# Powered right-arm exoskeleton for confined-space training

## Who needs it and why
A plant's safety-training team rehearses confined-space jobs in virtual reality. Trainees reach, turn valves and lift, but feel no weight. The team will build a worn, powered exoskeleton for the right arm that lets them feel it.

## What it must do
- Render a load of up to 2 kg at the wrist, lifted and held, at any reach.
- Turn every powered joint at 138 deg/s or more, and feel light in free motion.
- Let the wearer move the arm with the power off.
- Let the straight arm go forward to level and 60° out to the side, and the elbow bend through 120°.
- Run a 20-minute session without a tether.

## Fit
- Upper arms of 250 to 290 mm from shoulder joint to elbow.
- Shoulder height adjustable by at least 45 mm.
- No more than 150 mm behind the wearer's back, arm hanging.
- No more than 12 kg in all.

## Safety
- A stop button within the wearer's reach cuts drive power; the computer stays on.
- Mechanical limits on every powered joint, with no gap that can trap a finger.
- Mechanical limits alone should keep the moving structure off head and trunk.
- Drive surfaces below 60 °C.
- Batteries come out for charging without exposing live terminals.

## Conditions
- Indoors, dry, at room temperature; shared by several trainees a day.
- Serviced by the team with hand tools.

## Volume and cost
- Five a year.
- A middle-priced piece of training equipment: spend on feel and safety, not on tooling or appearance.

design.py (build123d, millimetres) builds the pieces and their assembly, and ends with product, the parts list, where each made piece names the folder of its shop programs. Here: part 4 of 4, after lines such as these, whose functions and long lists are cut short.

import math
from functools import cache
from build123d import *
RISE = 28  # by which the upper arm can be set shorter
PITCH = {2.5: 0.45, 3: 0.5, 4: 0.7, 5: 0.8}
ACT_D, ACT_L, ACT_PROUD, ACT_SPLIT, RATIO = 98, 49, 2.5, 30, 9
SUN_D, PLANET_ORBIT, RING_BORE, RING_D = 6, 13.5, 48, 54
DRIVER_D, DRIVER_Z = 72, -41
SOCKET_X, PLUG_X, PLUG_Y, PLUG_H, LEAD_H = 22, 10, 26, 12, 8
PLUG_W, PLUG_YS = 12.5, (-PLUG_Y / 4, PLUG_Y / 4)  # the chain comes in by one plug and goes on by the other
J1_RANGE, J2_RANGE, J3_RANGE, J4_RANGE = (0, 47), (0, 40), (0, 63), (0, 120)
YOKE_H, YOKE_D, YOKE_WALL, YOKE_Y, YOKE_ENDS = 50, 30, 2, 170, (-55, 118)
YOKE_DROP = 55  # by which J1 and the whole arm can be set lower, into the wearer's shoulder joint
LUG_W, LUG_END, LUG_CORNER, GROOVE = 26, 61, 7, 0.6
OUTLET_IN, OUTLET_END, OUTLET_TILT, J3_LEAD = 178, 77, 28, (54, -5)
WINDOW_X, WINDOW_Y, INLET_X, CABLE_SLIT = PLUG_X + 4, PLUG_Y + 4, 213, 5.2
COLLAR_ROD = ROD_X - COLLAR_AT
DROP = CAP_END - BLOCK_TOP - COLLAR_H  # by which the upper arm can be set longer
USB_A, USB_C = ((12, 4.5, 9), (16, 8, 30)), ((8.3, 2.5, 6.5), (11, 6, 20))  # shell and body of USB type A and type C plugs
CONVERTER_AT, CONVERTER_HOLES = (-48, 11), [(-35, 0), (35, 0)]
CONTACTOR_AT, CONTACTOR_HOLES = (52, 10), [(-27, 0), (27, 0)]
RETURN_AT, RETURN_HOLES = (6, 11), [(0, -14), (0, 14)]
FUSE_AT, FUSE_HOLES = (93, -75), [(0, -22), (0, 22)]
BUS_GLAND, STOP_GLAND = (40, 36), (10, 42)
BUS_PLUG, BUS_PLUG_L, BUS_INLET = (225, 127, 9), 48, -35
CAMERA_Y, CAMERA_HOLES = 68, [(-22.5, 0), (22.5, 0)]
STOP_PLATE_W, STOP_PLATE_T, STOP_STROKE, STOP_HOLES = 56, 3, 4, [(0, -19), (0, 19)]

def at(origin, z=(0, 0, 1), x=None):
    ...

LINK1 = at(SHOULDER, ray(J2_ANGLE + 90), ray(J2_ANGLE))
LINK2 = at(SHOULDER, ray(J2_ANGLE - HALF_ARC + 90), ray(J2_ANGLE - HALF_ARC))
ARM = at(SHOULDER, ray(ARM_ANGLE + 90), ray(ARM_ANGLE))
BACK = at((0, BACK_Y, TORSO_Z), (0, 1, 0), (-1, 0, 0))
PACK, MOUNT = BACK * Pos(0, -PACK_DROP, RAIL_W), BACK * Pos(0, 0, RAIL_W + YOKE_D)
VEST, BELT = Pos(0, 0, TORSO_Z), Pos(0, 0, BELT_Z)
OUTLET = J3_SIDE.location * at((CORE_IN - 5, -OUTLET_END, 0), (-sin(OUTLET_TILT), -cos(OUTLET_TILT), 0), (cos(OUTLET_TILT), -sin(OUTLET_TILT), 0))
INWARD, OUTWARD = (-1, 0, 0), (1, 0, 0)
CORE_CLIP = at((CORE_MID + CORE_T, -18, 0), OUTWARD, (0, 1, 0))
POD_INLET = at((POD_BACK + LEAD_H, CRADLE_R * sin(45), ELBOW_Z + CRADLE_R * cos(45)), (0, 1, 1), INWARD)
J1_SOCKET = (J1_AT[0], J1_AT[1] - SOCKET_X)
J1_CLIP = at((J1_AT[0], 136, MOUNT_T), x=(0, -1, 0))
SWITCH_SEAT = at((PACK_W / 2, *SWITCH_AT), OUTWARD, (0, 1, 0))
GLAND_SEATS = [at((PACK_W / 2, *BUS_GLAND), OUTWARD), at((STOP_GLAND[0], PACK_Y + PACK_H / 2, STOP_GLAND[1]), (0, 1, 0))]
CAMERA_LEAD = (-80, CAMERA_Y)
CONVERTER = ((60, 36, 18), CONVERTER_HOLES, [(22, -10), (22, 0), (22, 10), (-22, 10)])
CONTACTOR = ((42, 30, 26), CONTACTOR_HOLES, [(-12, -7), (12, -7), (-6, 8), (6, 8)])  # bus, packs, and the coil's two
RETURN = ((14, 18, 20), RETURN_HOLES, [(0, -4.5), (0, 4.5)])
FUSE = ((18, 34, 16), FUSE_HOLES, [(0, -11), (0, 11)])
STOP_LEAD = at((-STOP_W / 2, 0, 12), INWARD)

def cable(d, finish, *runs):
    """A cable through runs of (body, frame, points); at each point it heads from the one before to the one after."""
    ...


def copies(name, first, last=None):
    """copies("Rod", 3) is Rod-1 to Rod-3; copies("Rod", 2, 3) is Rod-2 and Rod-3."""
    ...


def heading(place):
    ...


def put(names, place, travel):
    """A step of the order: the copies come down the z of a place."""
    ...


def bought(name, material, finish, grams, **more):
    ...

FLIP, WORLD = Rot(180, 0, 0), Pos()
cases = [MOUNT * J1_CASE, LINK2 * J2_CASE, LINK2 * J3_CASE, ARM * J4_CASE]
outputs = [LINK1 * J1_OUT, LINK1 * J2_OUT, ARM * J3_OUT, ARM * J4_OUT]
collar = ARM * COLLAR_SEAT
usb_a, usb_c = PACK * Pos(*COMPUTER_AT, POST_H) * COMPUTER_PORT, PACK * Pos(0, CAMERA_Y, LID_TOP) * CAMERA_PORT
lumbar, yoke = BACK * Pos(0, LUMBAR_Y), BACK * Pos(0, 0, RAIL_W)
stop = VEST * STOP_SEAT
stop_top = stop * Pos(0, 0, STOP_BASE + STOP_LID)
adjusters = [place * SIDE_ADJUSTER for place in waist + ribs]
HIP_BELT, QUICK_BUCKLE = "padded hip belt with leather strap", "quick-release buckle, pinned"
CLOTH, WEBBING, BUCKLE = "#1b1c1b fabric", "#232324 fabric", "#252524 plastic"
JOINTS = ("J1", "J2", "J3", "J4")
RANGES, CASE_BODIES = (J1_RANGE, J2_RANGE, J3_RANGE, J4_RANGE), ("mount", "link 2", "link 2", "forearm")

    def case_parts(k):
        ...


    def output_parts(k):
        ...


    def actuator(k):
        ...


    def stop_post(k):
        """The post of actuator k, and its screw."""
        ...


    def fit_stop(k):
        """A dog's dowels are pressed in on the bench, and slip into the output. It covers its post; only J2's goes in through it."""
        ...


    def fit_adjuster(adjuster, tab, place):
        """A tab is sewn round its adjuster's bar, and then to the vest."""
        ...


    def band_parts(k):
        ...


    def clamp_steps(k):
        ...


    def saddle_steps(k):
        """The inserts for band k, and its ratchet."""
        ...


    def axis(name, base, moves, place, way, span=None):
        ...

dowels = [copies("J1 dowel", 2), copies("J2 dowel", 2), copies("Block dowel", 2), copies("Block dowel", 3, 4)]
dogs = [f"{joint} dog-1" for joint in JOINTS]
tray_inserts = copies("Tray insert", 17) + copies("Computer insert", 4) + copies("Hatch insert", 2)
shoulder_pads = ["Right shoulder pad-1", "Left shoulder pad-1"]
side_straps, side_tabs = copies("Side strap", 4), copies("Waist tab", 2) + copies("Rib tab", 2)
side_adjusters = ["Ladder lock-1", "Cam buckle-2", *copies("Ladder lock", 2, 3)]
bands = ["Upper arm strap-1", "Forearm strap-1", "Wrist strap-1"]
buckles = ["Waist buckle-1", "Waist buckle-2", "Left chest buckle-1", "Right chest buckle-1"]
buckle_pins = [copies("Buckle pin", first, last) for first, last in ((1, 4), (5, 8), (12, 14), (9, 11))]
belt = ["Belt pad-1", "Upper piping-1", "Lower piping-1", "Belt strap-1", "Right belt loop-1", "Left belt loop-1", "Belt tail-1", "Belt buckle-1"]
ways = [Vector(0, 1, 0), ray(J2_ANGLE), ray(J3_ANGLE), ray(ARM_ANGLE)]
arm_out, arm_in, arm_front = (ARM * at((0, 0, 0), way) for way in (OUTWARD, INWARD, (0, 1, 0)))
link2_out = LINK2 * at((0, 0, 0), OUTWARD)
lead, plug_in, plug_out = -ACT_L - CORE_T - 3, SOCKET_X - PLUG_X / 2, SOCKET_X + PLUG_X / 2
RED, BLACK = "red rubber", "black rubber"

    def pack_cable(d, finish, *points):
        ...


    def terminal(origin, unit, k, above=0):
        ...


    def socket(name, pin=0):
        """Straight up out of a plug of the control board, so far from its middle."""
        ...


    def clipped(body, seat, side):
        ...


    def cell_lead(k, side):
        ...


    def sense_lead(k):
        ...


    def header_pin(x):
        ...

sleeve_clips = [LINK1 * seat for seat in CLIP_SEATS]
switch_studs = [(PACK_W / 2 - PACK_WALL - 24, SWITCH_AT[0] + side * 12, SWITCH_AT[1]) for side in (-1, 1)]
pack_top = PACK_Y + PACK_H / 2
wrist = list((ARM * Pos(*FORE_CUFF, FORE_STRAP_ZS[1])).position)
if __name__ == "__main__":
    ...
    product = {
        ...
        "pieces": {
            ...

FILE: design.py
            "Rod bush": bought("slit polymer liner 8 x 10 x 12 with retaining bead, floating fit", "acetal (POM)", "#d8cf9a plastic", 0.5),
            "Hinge bush": bought("polymer flanged bearing 10 x 12 x 6", "acetal (POM)", "#8a8a88 plastic", 0.6),
            "Cable grommet": bought("split strain-relief grommet for 5 mm cable", "rubber", "#2f6fb5 rubber", 1),
            "Pod grommet": bought("split grommet for 5 mm cable, 7 mm hole", "rubber", BLACK, 0.2),
            "Stop grommet": bought("grommet for 3 mm cable, 6 mm hole", "rubber", BLACK, 0.2),
            "Camera grommet": bought("split grommet for 3 mm cable, 12 mm hole", "rubber", BLACK, 0.7),
            "Light pipe": bought("panel light pipe 2.8 x 50 with head", "PC", "clear", 0.4),
            "Ratchet buckle": bought("ratchet buckle for 22 mm toothed strap, two fixing holes", "PA6", BUCKLE, 9),
            "Strap sleeve": bought("spacer 3.2 x 5 x 2", "brass", "brass", 0.2),
            "Upper arm strap": bought("toothed ladder strap 22 x 410", "TPU", BUCKLE, 24),
            "Forearm strap": bought("toothed ladder strap 22 x 375", "TPU", BUCKLE, 21),
            "Wrist strap": bought("toothed ladder strap 22 x 335", "TPU", BUCKLE, 19),
            "Strap pad": bought("slide-on pad for 22 mm strap", "fabric", WEBBING, 4),
            "Front binding": bought("edge binding tape 38 mm", "fabric", CLOTH, 45),
            "Back binding": bought("edge binding tape 35 mm", "fabric", CLOTH, 40),
            "Right shoulder pad": bought("padded shoulder strap, right", "fabric", CLOTH, 35),
            "Left shoulder pad": bought("padded shoulder strap, left", "fabric", CLOTH, 35),
            "Right shoulder foam": bought("padded shoulder strap, right", "foam", "black foam", 15),
            "Left shoulder foam": bought("padded shoulder strap, left", "foam", "black foam", 15),
            "Side strap": bought("nylon webbing 25 mm, flank length", "fabric", WEBBING, 8),
            "Waist tab": bought("nylon webbing 25 mm, waist tab", "fabric", WEBBING, 2.5),
            "Rib tab": bought("nylon webbing 25 mm, rib tab", "fabric", WEBBING, 2.3),
            "Right shoulder tab": bought("nylon webbing 25 mm, front shoulder tab", "fabric", WEBBING, 2),
            "Left shoulder tab": bought("nylon webbing 25 mm, rear shoulder tab", "fabric", WEBBING, 2.3),
            "Right shoulder strap": bought("nylon webbing 25 mm, front shoulder length", "fabric", WEBBING, 4.5),
            "Left shoulder strap": bought("nylon webbing 25 mm, rear shoulder length", "fabric", WEBBING, 5),
            "Chest webbing": bought("nylon webbing 25 mm, chest lengths", "fabric", WEBBING, 18),
            "Waist webbing": bought("nylon webbing 25 mm, waist length", "fabric", WEBBING, 2.5),
            "Side webbing": bought("nylon webbing 25 mm, side length", "fabric", WEBBING, 3.5),
            "Waist buckle": bought(QUICK_BUCKLE, "acetal (POM)", "#2b2a28 plastic", 45),
            "Right chest buckle": bought(QUICK_BUCKLE, "acetal (POM)", BUCKLE, 35),
            "Left chest buckle": bought(QUICK_BUCKLE, "acetal (POM)", BUCKLE, 35),
            "Buckle pin": bought(QUICK_BUCKLE, "steel", "steel", 0.4),
            "Strap slider": bought("slider for 25 mm webbing", "acetal (POM)", BUCKLE, 1.5),
            "Cam buckle": bought("cam buckle for 25 mm webbing", "zinc", "chrome", 35),
            "Ladder lock": bought("ladder lock for 25 mm webbing", "acetal (POM)", BUCKLE, 4),
            "Cable tie": bought("cable tie 2.5 wide", "PA6", "black plastic", 0.1, flexible=True),
            "Cable clip": bought("self-adhesive clip for two 5 mm cables", "PA6", "black plastic", 0.7),
            "Belt pad": bought(HIP_BELT, "foam", "#0f1110 fabric", 230),
            "Upper piping": bought(HIP_BELT, "fabric", "#8b8b8b fabric", 10),
            "Lower piping": bought(HIP_BELT, "fabric", "#d8401c fabric", 10),
            "Belt strap": bought(HIP_BELT, "leather", "#141412 leather", 180),
            "Right belt loop": bought(HIP_BELT, "fabric", "#ee5420 fabric", 4),
            "Left belt loop": bought(HIP_BELT, "fabric", "#ee5420 fabric", 4),
            "Belt tail": bought(HIP_BELT, "leather", "#141412 leather", 85),
            "Belt buckle": bought(HIP_BELT, "steel", "chrome", 25),
            "Wide washer": bought("ISO 7093 washer M5, 15 x 1.2", "stainless steel", "stainless steel", 1.4),
            "Bracket washer": bought("DIN 7349 washer M5, 15 x 2", "steel", "zinc steel", 2.4),
            "Thumb screw": bought("DIN 464 knurled thumb screw M4 x 12", "steel", "blackened steel", 8, threads=[{"male": True, "d": 4, "pitch": PITCH[4], "from": [0, 0, 0], "to": [0, 0, -12]}]),
            **{name: {"bought": size, "finish": "stainless steel"} for name, size in {
                "Side screw": "ISO7380 M3x6",
                "Post screw": "ISO7380 M4x8",
                "Collar screw": "ISO4762 M4x10",
                "Guard screw": "ISO7380 M4x12",
                "Stop lid screw": "ISO7380 M4x25",
                "J1 output screw": "ISO7380 M5x22",
                "J2 output screw": "ISO7380 M5x20",
                "Hinge washer": "ISO7089 M8",
                "Hinge nut": "ISO7040 M8",
            }.items()},
            **{name: {"bought": size} for size, names in {
                "ISO4762 M2.5x6": ["Computer screw"],
                "ISO4762 M3x6": ["Unit screw"],
                "ISO4762 M3x10": ["Sleeve screw"],
                "ISO4762 M3x16": ["Collar bolt"],
                "ISO4762 M4x10": ["J4 case screw"],
                "ISO4762 M4x12": ["Rod screw"],
                "ISO4762 M4x14": ["Case screw", "J1 case screw"],
                "ISO4762 M4x16": ["Cap screw", "Pod screw", "Lap screw"],
                "ISO4762 M4x25": ["Foot screw"],
                "ISO4762 M5x12": ["Yoke screw"],
                "ISO4762 M5x20": ["Bracket screw"],
                "ISO7380 M3x6": ["Camera screw"],
                "ISO7380 M3x8": ["Ratchet screw"],
                "ISO7380 M3x10": ["Switch screw", "Strap screw"],
                "ISO7380 M3x12": ["Backpack screw", "Core screw"],
                "ISO7380 M4x10": ["Bar screw"],
                "ISO7380 M4x14": ["Upper cuff screw", "Stop box screw"],
                "ISO7380 M4x25": ["Lid screw"],
                "ISO7380 M4x30": ["Tray screw"],
                "ISO7380 M5x6": ["Lumbar screw"],
                "ISO7380 M5x8": ["Harness screw", "Rail screw"],
                "ISO7380 M5x10": ["Belt screw"],
                "ISO7380 M5x25": ["Block screw"],
                "ISO2338 4x12": ["J1 dowel", "J2 dowel", "Lap dowel"],
                "ISO2338 4x16": ["Block dowel"],
                "ISO7089 M4": ["Foot washer"],
                "ISO7089 M5": ["Yoke washer"],
                "CLINCH M4": ["Tray nut"],
                "CLINCH M5": ["Plate nut"],
                "ISO4035 M12x1.5": ["Gland nut"],
                "GLAND M12": ["Cable gland"],
                "INSERT M2.5x4": ["Computer insert"],
                "INSERT M3x5": ["Sleeve insert", "Core insert", "Shoulder insert", "Tray insert", "Cuff insert"],
                "INSERT M4x6": ["Guard insert", "Block insert", "Forearm insert", "Hatch insert"],
            }.items() for name in names},
        },
        "bodies": {
            "torso": ["Back plate-1"],
            "mount": [*case_parts(1), *stop_post(1), *copies("Motor plug", 2), "Yoke-1", *copies("Nut bar", 4), *copies("Yoke washer", 4), *copies("Yoke screw", 4), "J1 bracket-1", *copies("Bracket washer", 4), *copies("Bracket screw", 4),
                      *copies("J1 case screw", 6), "J1 guard-1", *copies("Guard insert", 2), *copies("Guard screw", 2), "Cable clip-4", "Bus plug-1"],
            "link 1": [*output_parts(1), *output_parts(2), "Link 1 plate-1", "J2 bracket-1", "Link 1 sleeve-1", "Sleeve lid-1", *copies("J1 output screw", 3), *copies("J2 output screw", 3), *copies("Lap screw", 4), *copies("Sleeve insert", 2), *copies("Sleeve screw", 2), *copies("Cable clip", 2),
                       *dogs[:2], *copies("J1 dowel", 2), *copies("J2 dowel", 2), *copies("Lap dowel", 2)],
            "link 2": [*case_parts(2), *case_parts(3), *copies("Motor plug", 3, 6), "Link 2 cover-1", "Link 2 core-1", "Link 2 lid-1", "Cable grommet-1", "Cable tie-1", "Cable clip-3", *stop_post(2), *stop_post(3), *copies("Core insert", 4), *copies("Core screw", 4), *copies("Case screw", 8), *copies("Lid screw", 4)],
            "shoulder block": [*output_parts(3), "Shoulder block-1", *copies("Block screw", 3), *copies("Crush sleeve", 3), *copies("Rod bush", 4), "J3 dog-1", *copies("Block dowel", 2),
                               *copies("Shoulder insert", 3), "Side screw-1", "Rod collar-1", "Collar screw-1", *copies("Collar bolt", 2)],
            "upper arm": [*output_parts(4), "Elbow block-1", *copies("Block screw", 4, 6), *copies("Crush sleeve", 4, 6), *copies("Rod", 3), "J4 dog-1", *copies("Block dowel", 3, 4), "Rod cap-1", *copies("Cap screw", 3), *copies("Rod screw", 3), *copies("Block insert", 2), "Upper bar-1",
                          "Hinge pin-1", "Hinge washer-1", "Hinge nut-1", "Upper cuff-1", *copies("Upper cuff screw", 2), "Upper liner-1", *band_parts(0)],
            "forearm": [*case_parts(4), *stop_post(4), "Motor plug-7", "End plug-1", "Elbow pod-1", "Pod lid-1", "Pod grommet-1", *copies("Pod sleeve", 6), *copies("J4 case screw", 4), *copies("Pod screw", 2), *copies("Forearm insert", 6), *copies("Bar screw", 4), "Forearm bar-1", "Hinge bush-1",
                        *copies("Foot washer", 2), *copies("Foot screw", 2), "Forearm cuff-1", "Forearm liner-1", "Keel pad-1", *band_parts(1), *band_parts(2), "Strap pad-1"],
            "stop button": ["Stop button-1"],
            **{f"{joint} rotor": [f"Actuator rotor-{k}"] for k, joint in enumerate(JOINTS, 1)},
        },
        # Screws into metal go in with medium threadlocker.
        "joins": [
            *[[insert, host, "press"] for host, inserts in {
                "J1 guard-1": copies("Guard insert", 2),
                "Link 1 sleeve-1": copies("Sleeve insert", 2),
                "Link 2 cover-1": [*copies("Core insert", 4), "Cable grommet-1"],
                "Shoulder block-1": copies("Crush sleeve", 3) + copies("Shoulder insert", 3),
                "Elbow block-1": copies("Block insert", 2) + copies("Crush sleeve", 4, 6),
                "Elbow pod-1": copies("Forearm insert", 2) + copies("Pod sleeve", 6),
                "Upper cuff-1": copies("Cuff insert", 4),
                "Forearm cuff-1": copies("Forearm insert", 3, 6) + copies("Cuff insert", 5, 12),
                "Back plate-1": copies("Plate nut", 10) + copies("Tray nut", 4),
                "Forearm bar-1": ["Hinge bush-1"],
                "Backpack tray-1": tray_inserts,
                "J2 bracket-1": copies("Lap dowel", 2),
                **dict(zip(dogs, dowels)),
            }.items() for insert in inserts],
            # Plugs hold by their sprung contacts, with about 20 N, and pull out by hand
            *[[name, f"Actuator driver-{k // 2 + 1}", "press"] for k, name in enumerate([*copies("Motor plug", 7), "End plug-1"])],
            *[[f"{name}-{k}", f"Battery-{k}", "press"] for name in ("Battery plug", "Sense plug") for k in (1, 2)],
            ["Computer plug-1", "Computer-1", "press"],
            ["Camera plug-1", "Depth camera-1", "press"],
            *[[bush, "Shoulder block-1", "snap"] for bush in copies("Rod bush", 4)],
            ["Cable tie-1", "Cable grommet-1", "tie"],
            ["Pod grommet-1", "Pod lid-1", "snap"],
            ["Stop grommet-1", "Stop box-1", "snap"],
            ["Camera grommet-1", "Backpack lid-1", "snap"],
            # Each strap turns round its adjuster's bar, and the sprung cam or the lip presses on it
            *[[strap, adjuster, "clamp"] for strap, adjuster in zip([*side_straps, "Right shoulder strap-1", "Left shoulder strap-1"], [*side_adjusters, "Cam buckle-1", "Ladder lock-4"])],
            # The chest strap's end is sewn in a loop round the slider's middle bar
            ["Chest webbing-1", "Strap slider-1", "sew"],
            *[[pad, "Backpack tray-1", "glue"] for pad in copies("Battery pad", 6)],
            *[[pad, "Battery hatch-1", "glue"] for pad in copies("Battery pad", 7, 8)],
            *[[clip, "Link 1 sleeve-1", "glue"] for clip in copies("Cable clip", 2)],
            ["Cable clip-3", "Link 2 core-1", "glue"],
            ["Cable clip-4", "J1 bracket-1", "glue"],
            ["Light pipe-1", "Backpack lid-1", "glue"],
            *[[part, base, "sew"] for base, parts in {
                "Front binding-1": ["Front cloth-1", "Front lining-1", "Side webbing-1", "Left shoulder pad-1"],
                "Back binding-1": ["Back cloth-1", "Back lining-1", "Right shoulder pad-1"],
                "Back lining-1": ["Right shoulder pad-1"],
                "Back cloth-1": ["Left shoulder strap-1"],
                "Right shoulder pad-1": ["Right shoulder tab-1"],
                "Left shoulder pad-1": ["Left shoulder tab-1"],
                "Front cloth-1": ["Slot panel-1", "Vest flap-1", "Chest webbing-1"],
                "Vest flap-1": ["Flap band-1", "Flap hem-1", "Waist webbing-1", *buckles[:2]],
                "Slot panel-1": buckles[2:],
            }.items() for part in parts],
            *[[tab, buckle, "sew"] for tab, buckle in zip([*side_tabs, "Right shoulder strap-1"], [*buckles, buckles[-1]])],
            ["Front pad-1", "Front lining-1", "glue"],
            ["Back pad-1", "Back lining-1", "glue"],
            # The liners stick on self-adhesive hook tape and come off for washing
            ["Upper liner-1", "Upper cuff-1", "glue"],
            ["Forearm liner-1", "Forearm cuff-1", "glue"],
            ["Keel pad-1", "Forearm cuff-1", "glue"],
        ],
        # Each range runs from one hard stop to the other, and the controller brakes over its last 5 degrees.
        # Each stop bounds one joint alone; the controller keeps the hanging arm off the vest, and the raised one off the head.
        "joints": [
            # The yoke is set down until the three axes meet in the wearer's shoulder joint, and locked by its four screws.
            {"name": "shoulder height", "type": "slide", "on": "torso", "moves": "mount", "at": list((yoke * Pos(0, YOKE_Y)).position), "axis": heading(VEST), "range": [-YOKE_DROP, 0], "holds_by": ["Yoke-1", "Spine rail-2"]},
            axis("J1", "mount", "link 1", outputs[0], ways[0], J1_RANGE),
            axis("J2", "link 1", "link 2", outputs[1], ways[1], J2_RANGE),
            axis("J3", "link 2", "shoulder block", outputs[2], ways[2], J3_RANGE),
            # How far the shoulder stands above the elbow is set to the wearer, and locked by the collar's screw.
            # For a tall wearer the rods are first screwed into the elbow block's upper row of holes.
            {"name": "shoulder rise", "type": "slide", "on": "shoulder block", "moves": "upper arm", "at": list((collar * Pos(COLLAR_ROD, 0)).position), "axis": heading(ARM), "range": [-DROP, RISE], "holds_by": ["Collar screw-1", "Rod-3"]},
            axis("J4", "upper arm", "forearm", outputs[3], ways[3], J4_RANGE),
            {"name": "stop", "type": "slide", "on": "torso", "moves": "stop button", "at": list(stop_top.position), "axis": heading(stop * FLIP), "range": [0, STOP_STROKE], "holds_by": ["Stop button-1", "Stop switch-1"]},
            *[axis(f"{joint} rotor", base, f"{joint} rotor", place, way) for joint, base, place, way in zip(JOINTS, CASE_BODIES, cases, ways)],
        ],
        "stops": [
            *[{"joint": joint, "at": end, "between": [dogs[k - 1], stop_post(k)[0]]} for k, (joint, ends) in enumerate(zip(JOINTS, RANGES), 1) for end in ends],
            {"joint": "shoulder height", "at": -YOKE_DROP, "between": ["Yoke screw-3", "Spine rail-2"]},
            {"joint": "shoulder height", "at": 0, "between": ["Yoke screw-4", "Spine rail-2"]},
            {"joint": "shoulder rise", "at": -DROP, "between": ["Rod cap-1", "Rod collar-1"]},
            {"joint": "shoulder rise", "at": RISE, "between": ["Elbow block-1", "Shoulder block-1"]},
            {"joint": "stop", "at": STOP_STROKE, "between": ["Stop button-1", "Stop switch-1"]},
        ],
        # J2 and J4 turn their cases about fixed outputs, so their rotors run against the joint.
        "couples": [{"follows": f"{joint} rotor", "drive": joint, "ratio": RATIO if k % 2 else -RATIO, "between": [f"Actuator rotor-{k}", f"Actuator planet-{3 * k}"], "unit": True} for k, joint in enumerate(JOINTS, 1)],
        "drives": [{"joint": joint, "by": [f"Actuator stator-{k}", f"Actuator rotor-{k}"], "rated": 13, "peak": 25, "speed": speed, "brake": False} for k, (joint, speed) in enumerate(zip(JOINTS, (172, 138, 172, 149)), 1)],
        "tools": [{"on": "Forearm cuff-1", "at": wrist, "payload_kg": 2}],
        # Rails: 44.4 V from the two packs in series, through the 15 A fuse and the main switch; 12 V 1 A and 5 V 5 A from the converter.
        # Motor bus: 44.4 V through the contactor, 1.5 mm2 cores to J1 and 18 AWG onward. Each actuator has its own driver and takes
        # 2 A from the bus at rated torque and 5 A at peak, which the fuse passes for the second that it lasts.
        # Before the contactor closes, a relay on the control board charges the drivers through 47 ohm (1.1 A). The board also clamps the bus
        # and reads its voltage, which tells the packs' charge and a welded contact; it reads both packs' thermistors too.
        # J1 to J4 and their encoders: one chain of power and CAN, a lead with two plugs from each to the next, 120 ohm on the control board
        # and in the end plug. The output encoders are absolute, so no angle is lost at a stop. No brakes, no fans.
        # Stop button: normally closed, in series with the 12 V coils of contactor and relay, whose transistors are on the control board; the computer stays on.
        # Depth camera: USB from the computer. Computer to control board: serial.
        # Leads go through their glands before their contacts are pushed into the plug housings.
        "cables": [
            # packs in series, fuse, main switch, contactor; all returns meet on the return block
            pack_cable(3.5, RED, *cell_lead(0, -1), (87, -94, 39), (92.5, -88, 34), terminal(FUSE_AT, FUSE, 0)),
            pack_cable(3.5, BLACK, *cell_lead(0, 1), (87, -80, 44), (88, -66, 48), (87, -51, 44), *cell_lead(1, -1)[::-1]),
            pack_cable(3.5, RED, terminal(FUSE_AT, FUSE, 1), (92, -61, 34), (85, -55, 33), (82, -47, 26), switch_studs[0]),
            pack_cable(3.5, RED, switch_studs[1], (82, -9, 26), (80, -4, 38), (72, 1, 45), terminal(CONTACTOR_AT, CONTACTOR, 1)),
            pack_cable(3.5, BLACK, *cell_lead(1, 1), (88, -26, 43), (85, -10, 49), (58, -4, 54), (24, -3, 50), (9, 3, 43), terminal(RETURN_AT, RETURN, 0)),
            # the packs' thermistors
            pack_cable(2, BLACK, *sense_lead(0), (81, -86, 22), (79, -72, 9), (79, -44, 6), (80, -20, 6), (87, -6, 7), (89, 8, 8), (87, 27, 14), (70, 31, 22), (46, 31, 29), (41, 38, 30), *socket("packs", -1.25)[::-1]),
            pack_cable(2, BLACK, *sense_lead(1), (80.5, -34, 30), (79, -27, 23), (79, -20, 13), (81, -9, 11), (88, 6, 12), (85, 25, 17), (70, 28, 24), (50, 30, 32), (44.5, 37, 31), *socket("packs", 1.25)[::-1]),

            # logic supply
            pack_cable(2, RED, terminal(CONTACTOR_AT, CONTACTOR, 1), (56, -2, 45), (10, -4, 38), (-18, 0, 38), terminal(CONVERTER_AT, CONVERTER, 0)),
            pack_cable(2, BLACK, terminal(RETURN_AT, RETURN, 0), (0, 8, 40), (-18, 11, 40), terminal(CONVERTER_AT, CONVERTER, 1)),
            pack_cable(3, BLACK, terminal(CONVERTER_AT, CONVERTER, 2), (-20, 24, 42), (2, 33, 44), (24, 41, 35), *socket("supply", -1)[::-1]),
            pack_cable(3, BLACK, terminal(CONVERTER_AT, CONVERTER, 3), (-72, 26, 41), (-78, 56, 44), (-82, 84, 34), header_pin(-33)),
            # both ends of the coil; precharge and clamp
            pack_cable(1.5, RED, *socket("coil", -1.25), (51, 39, 38), (48, 29, 46), (46, 21, 44), terminal(CONTACTOR_AT, CONTACTOR, 2)),
            pack_cable(1.5, BLACK, *socket("coil", 1.25), (55, 39, 38), (57, 29, 46), (58, 21, 44), terminal(CONTACTOR_AT, CONTACTOR, 3)),
            pack_cable(2, BLACK, *socket("bus", -4), (65, 39, 33), (54, 33, 37), (24, 26, 42), (9, 18, 40), terminal(RETURN_AT, RETURN, 1)),
            pack_cable(2, RED, *socket("bus"), (71, 37, 34), (67, 20, 41), (60, 11, 42), (46, 6, 43), terminal(CONTACTOR_AT, CONTACTOR, 0)),
            pack_cable(2, RED, *socket("bus", 4), (76, 35, 32), (75, 22, 39), (68, 8, 44), terminal(CONTACTOR_AT, CONTACTOR, 1)),
            # serial link, camera
            pack_cable(3, BLACK, *socket("serial"), (68, 87, 42), (52, 91, 52), (-10, 82, 52), (-66, 87, 36), header_pin(-25)),
            cable(3, BLACK, ("torso", usb_c, (0, 0, USB_C[1][2]), (0, 0, USB_C[1][2] + 4)), ("torso", PACK, (-77, CAMERA_Y, 72), (*CAMERA_LEAD, 65), (*CAMERA_LEAD, 58), (-70, 66, 48), (-10, 63, 46), (28, 63, 43), (37, 63, 32)),
                  ("torso", usb_a, (0, 0, USB_A[1][2] + 4), (0, 0, USB_A[1][2]))),
            # motor bus and CAN share one cable, and one plug, on their way to J1
            pack_cable(2.5, RED, terminal(CONTACTOR_AT, CONTACTOR, 0), (44, 7, 49), (60, 16, 53), (76, 31, 47), (86, 38, 39)),
            pack_cable(2.5, BLACK, terminal(RETURN_AT, RETURN, 1), (10, 16, 45), (32, 22, 52), (62, 32, 51), (76, 37, 44), (86, 39.5, 40)),
            pack_cable(2, BLACK, *socket("CAN"), (47, 77, 36), (62, 56, 42), (76, 44, 40), (85.5, 40, 38)),
            cable(6, BLACK, ("torso", PACK, (86, 39, 39), (97, *BUS_GLAND), (104, *BUS_GLAND), (132, *BUS_GLAND), (140, *BUS_GLAND), (175, 44, 37)), ("mount", MOUNT, (216, 66, 8)), ("mount", MOUNT * Pos(*BUS_PLUG), (0, -BUS_PLUG_L / 2, 0), (0, 10 - BUS_PLUG_L / 2, 0))),
            cable(6, BLACK, ("mount", MOUNT * Pos(*BUS_PLUG), (0, BUS_PLUG_L / 2 - 10, 0), (0, BUS_PLUG_L / 2, 0)), ("mount", MOUNT, (222, 165, 10), (205, 176, 10), (J1_SOCKET[0] + PLUG_Y / 2, J1_SOCKET[1], LEAD_H + 1))),
            # stop loop: up the chest, over the right shoulder, into the backpack
            cable(3, BLACK, ("torso", stop, (-14, 0, 24), (-22, 0, 16)), ("torso", stop * STOP_LEAD, (0, 0, -4), (0, 0, 2)), ("torso", stop, (-46, 10, 8), (-45, 35, 4), (-37, 62, 4), (-33, 108, 6)),
                  ("torso", VEST, (-32, -106, 150), (-54, -96, 166), (-70, -62, 186), (-75, 10, 211), (-70, 60, 217), (-66, 112, 226), (-56, 160, 222)), ("torso", PACK, (24, 195, 42), (STOP_GLAND[0], pack_top + 22, STOP_GLAND[1]), (STOP_GLAND[0], pack_top - 10, STOP_GLAND[1]), (15, 80, 40), (25, 79, 33), *socket("stop", -1.25)[::-1])),
            # J1 to J2: power and CAN hang in a loop under J1, follow link 1, and loop again behind J2
            cable(5, BLACK, ("mount", MOUNT, (162, J1_SOCKET[1] - PLUG_X / 2, LEAD_H + 1), (163, 156, LEAD_H + 1)), clipped("mount", MOUNT * J1_CLIP, -3), ("mount", MOUNT, (164, 115, 11), (152, 99, -3), (150, 112, -24), (174, 134, -32), (219, 125, -34)),
                  ("link 1", MOUNT, (243, 144, -36), (246, 180, -46)), clipped("link 1", sleeve_clips[0], 3), ("link 1", LINK1, (101, -88, -49)), clipped("link 1", sleeve_clips[1], 3), ("link 1", LINK1, (160, -62, -37), (186, -104, -40)),
                  ("link 2", LINK2, (200, -134, 26), (214, -116, 0), (INLET_X, -44, -3), (INLET_X, -34, -3)), clipped("link 2", LINK2 * CORE_CLIP, -3), ("link 2", LINK2, (211, -1, 8), (209, -3, 34)), ("link 2", cases[1], (-36, -3.5, lead), (plug_in, -3.5, lead))),
            cable(4, BLACK, ("mount", MOUNT, (168, J1_SOCKET[1] - PLUG_X / 2, LEAD_H + 1), (169, 156, LEAD_H + 1)), clipped("mount", MOUNT * J1_CLIP, 3), ("mount", MOUNT, (178, 113, 11), (188, 83, 2), (197, 79, -24), (202, 107, -40), (208, 144, -46)),
                  ("link 1", MOUNT, (227, 174, -57)), clipped("link 1", sleeve_clips[0], -3), ("link 1", LINK1, (97, -83, -46)), clipped("link 1", sleeve_clips[1], -3), ("link 1", LINK1, (162, -57, -35), (190, -102, -35)),
                  ("link 2", LINK2, (202, -132, 32), (215, -114, 6), (INLET_X, -44, 3), (INLET_X, -34, 3)), clipped("link 2", LINK2 * CORE_CLIP, 3), ("link 2", LINK2, (211, -8, 12), (209, -9, 34)), ("link 2", cases[1], (-36, -9.5, lead), (plug_in, -9.5, lead))),
            # J2 to J3 under the lid; J3 to J4 in a free loop that stands back, long enough for both joints
            cable(5, BLACK, ("link 2", cases[1], (plug_in, PLUG_YS[1], lead), (-36, PLUG_YS[1], lead)), ("link 2", LINK2, (209, 7, 34), (211, 7, 0), (209, 7, -34)), ("link 2", cases[2], (-36, PLUG_YS[0], lead), (plug_in, PLUG_YS[0], lead))),
            cable(5, BLACK, ("link 2", cases[2], (plug_out, PLUG_YS[1], lead), (49, 1, lead)), ("link 2", LINK2 * OUTLET, (0, 0, -18), (0, 0, -6), (0, 0, 6), (0, 0, 13)), ("link 2", ARM, (128, -16, -175), (155, -58, -176), (186, -96, -176)),
                  ("forearm", ARM, (205, -70, -180), (194, -6, -191), (172, 50, -207)), ("forearm", ARM * POD_INLET, (0, 0, 8), (0, 0, -6)), ("forearm", cases[3], (SOCKET_X + 2, PLUG_Y / 2, -ACT_L - LEAD_H))),
            # thin leads loop from the plugs of J2 and J3 to their cases
            cable(1, "white rubber", ("link 2", cases[1], (plug_out, 7, lead), (48, 2, lead), (LUG_END - 6, 1, -50), (LUG_END - 6, 1, -38), (62, 1, -33), (65, 1, -22), (58, 1, -15), (ACT_D / 2, 1, -16))),
            cable(1.5, RED, ("link 2", cases[1], (plug_out, 4, lead), (48, -0.5, lead), (LUG_END - 6, -1, -50), (LUG_END - 6, -1, -38), (58, -1, -29), (55, -1, -23), (ACT_D / 2, -1, -22))),
            cable(3, "#c9a73a rubber", ("link 2", cases[2], (plug_out, PLUG_YS[0], lead), (47, -6, lead), (*J3_LEAD, -51), (*J3_LEAD, -38), (52, -4, -27), (ACT_D / 2 + 1.5, -2, -4))),
            # each output encoder to its driver, inside the actuator
            *[cable(0.8, BLACK, (body, place, (RING_D / 2, 0, -11.4), (31, 0, -10.1), (41, 0, -10), (44.2, 0, -10.4), (45, 0, -13), (45, 0, -17), (45, 0, -28), (44.8, 0, -32), (42, 0, -35), (32, 0, -35.5), (29, 0, DRIVER_Z + 1.6))) for body, place in zip(CASE_BODIES, cases)],
        ],
        "order": [
            {"put": ["Back plate-1"]},
            put(copies("Plate nut", 4), BACK, 10),
            put(copies("Plate nut", 5, 10) + copies("Tray nut", 4), BACK * FLIP, 10),
            {"group": "vest", "steps": [
                {"put": ["Back pad-1"]},
                put(["Back cloth-1"], BACK, 20),
                put(["Back lining-1"], BACK * FLIP, 20),
                # Bindings are folded round the edge and sewn as they go
                {"put": ["Back binding-1"], "in_place": "wound"},
                {"group": "chest", "steps": [
                    {"put": ["Front pad-1"]},
                    put(["Front lining-1"], BACK, 30),
                    put(["Stop plate-1"], stop, 20),
                    put(["Front cloth-1"], stop, 30),
                    {"put": ["Front binding-1"], "in_place": "wound"},
                    put(["Slot panel-1", "Vest flap-1"], stop, 30),
                    put(["Flap band-1", "Flap hem-1", "Waist webbing-1"], stop, 30),
                    *[put([buckle, *pins], stop, 30) for buckle, pins in zip(buckles, buckle_pins)],
                    put(["Strap slider-1", "Cam buckle-1"], stop, 30),
                    {"put": ["Chest webbing-1"], "in_place": "threaded"},
                    {"put": ["Right shoulder strap-1"], "in_place": "threaded"},
                ]},
                put([*shoulder_pads, "Right shoulder foam-1", "Left shoulder foam-1"], VEST, 30),
                put(["@chest"], stop, 40),
                {"put": ["Right shoulder tab-1"], "in_place": "threaded"},
                *fit_adjuster("Ladder lock-4", "Left shoulder tab-1", VEST),
                {"put": ["Left shoulder strap-1"], "in_place": "threaded"},
                *[step for parts in zip(side_adjusters, side_tabs, adjusters) for step in fit_adjuster(*parts)],
                put(["Side webbing-1"], adjusters[1], 25),
            ]},
            put(["@vest"], BACK * FLIP, 60),
            put(copies("Wide washer", 4), BACK * FLIP, 20),
            put(copies("Harness screw", 4), BACK * FLIP, 30),
            {"put": side_straps, "in_place": "threaded"},
            put(["Stop box-1", "Stop box lid-1", "Stop switch-1", "Stop button-1"], stop, 40),
            put(["Stop grommet-1"], stop * STOP_LEAD, 8),
            put(copies("Stop box screw", 2), stop * FLIP, 40),
            put(copies("Stop lid screw", 4), stop, 30),
            put(copies("Spine rail", 2), BACK, 20),
            put(copies("Rail screw", 6), BACK, 30),
            {"group": "hip belt", "steps": [
                {"put": ["Lumbar plate-1"]},
                put(belt, BACK * FLIP, 20),
                put(copies("Wide washer", 5, 8), BACK * FLIP, 20),
                put(copies("Belt screw", 4), BACK * FLIP, 30),
            ]},
            put(["@hip belt"], BACK * FLIP, 20),
            put(copies("Lumbar screw", 4), BACK, 30),
            put(["Backpack tray-1"], BACK, 20),
            put(tray_inserts, BACK, 70),
            put(copies("Tray screw", 4), BACK, 90),
            put(["Control board-1", "Computer-1", "Converter-1", "Contactor-1", "Return block-1", "Fuse holder-1"], BACK, 70),
            put(copies("Unit screw", 12) + copies("Computer screw", 4), BACK, 70),
            put(["Main switch-1"], BACK, 60),
            put(copies("Switch screw", 2), BACK * SWITCH_SEAT, 15),
            *[step for k, seat in enumerate(GLAND_SEATS, 1) for step in (put([f"Cable gland-{k}"], BACK * seat, 15), put([f"Gland nut-{k}"], BACK * seat * FLIP, 8))],
            put(copies("Battery pad", 6), BACK, 70),
            {"put": ["Computer plug-1"], "path": [[-10, 0, 0], [0, 45, 0]]},
            {"group": "pack lid", "steps": [
                {"put": ["Backpack lid-1"]},
                put(["Depth camera-1", "Camera grommet-1"], BACK, 20),
                put(["Light pipe-1"], BACK, 55),
                put(copies("Camera screw", 2), BACK * FLIP, 15),
                put(["Camera plug-1"], usb_c, 15),
            ]},
            put(["@pack lid"], BACK, 55),
            put(copies("Backpack screw", 5), BACK, 20),
            put(copies("Battery", 2), BACK, 70),
            {"put": copies("Sense plug", 2), "path": [[-8, 0, 0], [0, 45, 0]]},
            {"put": copies("Battery plug", 2), "path": [[-8, 0, 0], [0, 40, 0]]},
            {"group": "hatch", "steps": [{"put": ["Battery hatch-1"]}, put(copies("Battery pad", 7, 8), BACK * FLIP, 15)]},
            put(["@hatch"], BACK, 30),
            put(copies("Thumb screw", 2), BACK, 20),
            put(copies("Nut bar", 2), VEST, 65),
            put(["Yoke-1"], BACK, 20),
            put(copies("Yoke washer", 4), BACK, 35),
            put(copies("Yoke screw", 4), BACK, 45),
            put(copies("Nut bar", 3, 4), BACK * at((0, 0, 0), OUTWARD), 55),
            {"group": "J1 unit", "steps": [
                {"put": ["J1 bracket-1"]},
                put(actuator(1), cases[0], 20),
                put(copies("J1 case screw", 6), BACK, 20),
                *fit_stop(1),
                put([*copies("Motor plug", 2), "Cable clip-4"], BACK, 20),
                {"group": "guard", "steps": [{"put": ["J1 guard-1"]}, put(copies("Guard insert", 2), BACK * FLIP, 15)]},
                put(["@guard"], BACK, 45),
                put(copies("Guard screw", 2), BACK * FLIP, 60),
            ]},
            put(["@J1 unit"], BACK, 70),
            put(copies("Bracket washer", 4), BACK, 10),
            put(copies("Bracket screw", 4), BACK, 25),
            put(["Bus plug-1"], BACK, 30),
            {"group": "shoulder", "steps": [
                {"put": ["Link 2 cover-1"]},
                put(copies("Core insert", 4), link2_out, 20),
                put(["Cable grommet-1"], LINK2 * OUTLET, 15),
                put(["Link 2 core-1"], link2_out, 40),
                put([*copies("Core screw", 4), "Cable clip-3"], link2_out, 20),
                *[step for k in (2, 3) for step in (put(actuator(k), cases[k - 1], 50), put(copies("Case screw", 4 * k - 7, 4 * k - 4), cases[k - 1] * FLIP, 20), put(copies("Motor plug", 2 * k - 1, 2 * k), cases[k - 1] * FLIP, 20))],
                *[step for k in (2, 3) for step in fit_stop(k)],
                put(["Link 2 lid-1"], link2_out, 40),
                put(copies("Lid screw", 2), cases[1] * FLIP, 30),
                put(copies("Lid screw", 3, 4), cases[2] * FLIP, 30),
                {"group": "slide", "steps": [
                    {"put": ["Shoulder block-1"]},
                    put(copies("Crush sleeve", 3), cases[2] * FLIP, 20),
                    put(["Rod bush-1", "Rod bush-3", *copies("Shoulder insert", 2)], ARM, 20),
                    put(["Rod bush-2", "Rod bush-4"], ARM * FLIP, 20),
                    put(["Shoulder insert-3"], arm_front, 15),
                    put(["Side screw-1"], arm_front, 15),
                ]},
                put(["@slide"], outputs[2], 20),
                put(copies("Block screw", 3), outputs[2], 25),
                {"group": "arch", "steps": [
                    {"put": ["J2 bracket-1"]},
                    put(copies("Lap dowel", 2), outputs[1], 15),
                    put(["Link 1 plate-1"], outputs[1], 20),
                    put(copies("Lap screw", 4), outputs[1], 20),
                    put(["Link 1 sleeve-1"], LINK1 * FLIP, 60),
                    put(copies("Sleeve insert", 2), LINK1, 15),
                    put(["Sleeve lid-1"], LINK1, 15),
                    put(copies("Sleeve screw", 2), LINK1, 20),
                    put(copies("Cable clip", 2), LINK1 * FLIP, 15),
                ]},
                put(["@arch"], outputs[1], 15),
                put(copies("J2 output screw", 3), outputs[1], 25),
            ]},
            put(["@shoulder"], outputs[0], 15),
            put(copies("J1 output screw", 3), outputs[0], 25),
            {"group": "elbow", "steps": [
                {"put": ["Elbow pod-1"]},
                put(copies("Forearm insert", 2), arm_in, 15),
                put(copies("Pod sleeve", 6), arm_out, 10),
                put(actuator(4), arm_in, 55),
                put(copies("J4 case screw", 4), arm_out, 20),
                *fit_stop(4),
                put(["Motor plug-7", "End plug-1"], arm_out, 20),
                put(["Pod lid-1"], arm_out, 20),
                put(["Pod grommet-1"], ARM * POD_INLET, 8),
                put(copies("Pod screw", 2), arm_out, 25),
                {"group": "elbow mount", "steps": [{"put": ["Elbow block-1"]}, put(copies("Crush sleeve", 4, 6), arm_out, 20), put(copies("Block insert", 2), arm_in, 15)]},
                put(["@elbow mount"], arm_in, 20),
                put(copies("Block screw", 4, 6), arm_in, 35),
                put(copies("Rod", 3), ARM, 65),
                put(copies("Rod screw", 3), arm_in, 25),
                {"group": "cuff hinge", "steps": [
                    {"put": ["Forearm bar-1"]},
                    put(["Hinge bush-1"], arm_in, 15),
                    put(["Upper bar-1"], arm_in, 15),
                    put(["Hinge pin-1"], arm_out, 25),
                    put(["Hinge washer-1"], arm_in, 15),
                    put(["Hinge nut-1"], arm_in, 15),
                ]},
                put(["@cuff hinge"], arm_in, 20),
                put(copies("Bar screw", 2), arm_in, 15),
                {"group": "upper cuff", "steps": [{"put": ["Upper cuff-1"]}, *saddle_steps(0)]},
                put(["@upper cuff"], arm_in, 20),
                put(copies("Upper cuff screw", 2), arm_in, 20),
                {"group": "lower cuff", "steps": [{"put": ["Forearm cuff-1"]}, put(copies("Forearm insert", 3, 6), arm_out, 15), *saddle_steps(1), *saddle_steps(2)]},
                put(["@lower cuff"], arm_in, 20),
                put(copies("Bar screw", 3, 4), arm_out, 15),
                put(copies("Foot washer", 2), arm_out, 55),
                put(copies("Foot screw", 2), arm_out, 75),
                put(["Upper liner-1"], ARM, 110),
                put(["Forearm liner-1", "Keel pad-1"], ARM * FLIP, 135),
                {"put": bands, "in_place": "threaded"},
                {"put": ["Strap pad-1"], "in_place": "threaded"},
                *[step for k in range(len(bands)) for step in clamp_steps(k)],
            ]},
            put(["@elbow"], ARM * FLIP, 105),
            put(["Rod collar-1"], ARM, 45),
            put(copies("Collar bolt", 2), ARM, 50),
            put(["Collar screw-1"], arm_front, 15),
            put(["Rod cap-1"], ARM, 20),
            put(copies("Cap screw", 3), ARM, 22),
            {"put": ["Cable tie-1"], "in_place": "tied"},
        ],
        "show": [
            {"move": {"J1": 12, "J3": 55, "J4": 45}, "seconds": 1.2},
            {"move": {"J2": 35, "J3": 60, "J4": 20}, "seconds": 1.1},
            {"move": {"J1": 45, "J2": 20, "J3": 45, "J4": 95}, "seconds": 1.3},
            {"move": {"J1": 15, "J2": 0, "J3": 60, "J4": 50}, "seconds": 1.2},
            {"move": {"J1": 0, "J3": 0, "J4": 0}, "seconds": 1.4},
        ],
        # It is worn: the vest and belt carry the back plate
        "stands": False,
        "mounted": ["Back plate-1"],
        # Dowel holes that join two plates are drilled and reamed with both screwed together.
        "tolerances": {"together": [["Link 1 plate", "J2 bracket"], ["Link 1 plate", "J1 dog"], ["J2 bracket", "J2 dog"]]},
        "spec": {"grams": 11000, "volts": 44.4, "loads": [{"on": "Forearm cuff-1", "newtons": 55, "way": way, "at": wrist} for way in ([0, 1, 0], heading(arm_out))] + [{"joint": joint, "newton_metres": 25} for joint in JOINTS]},
    }
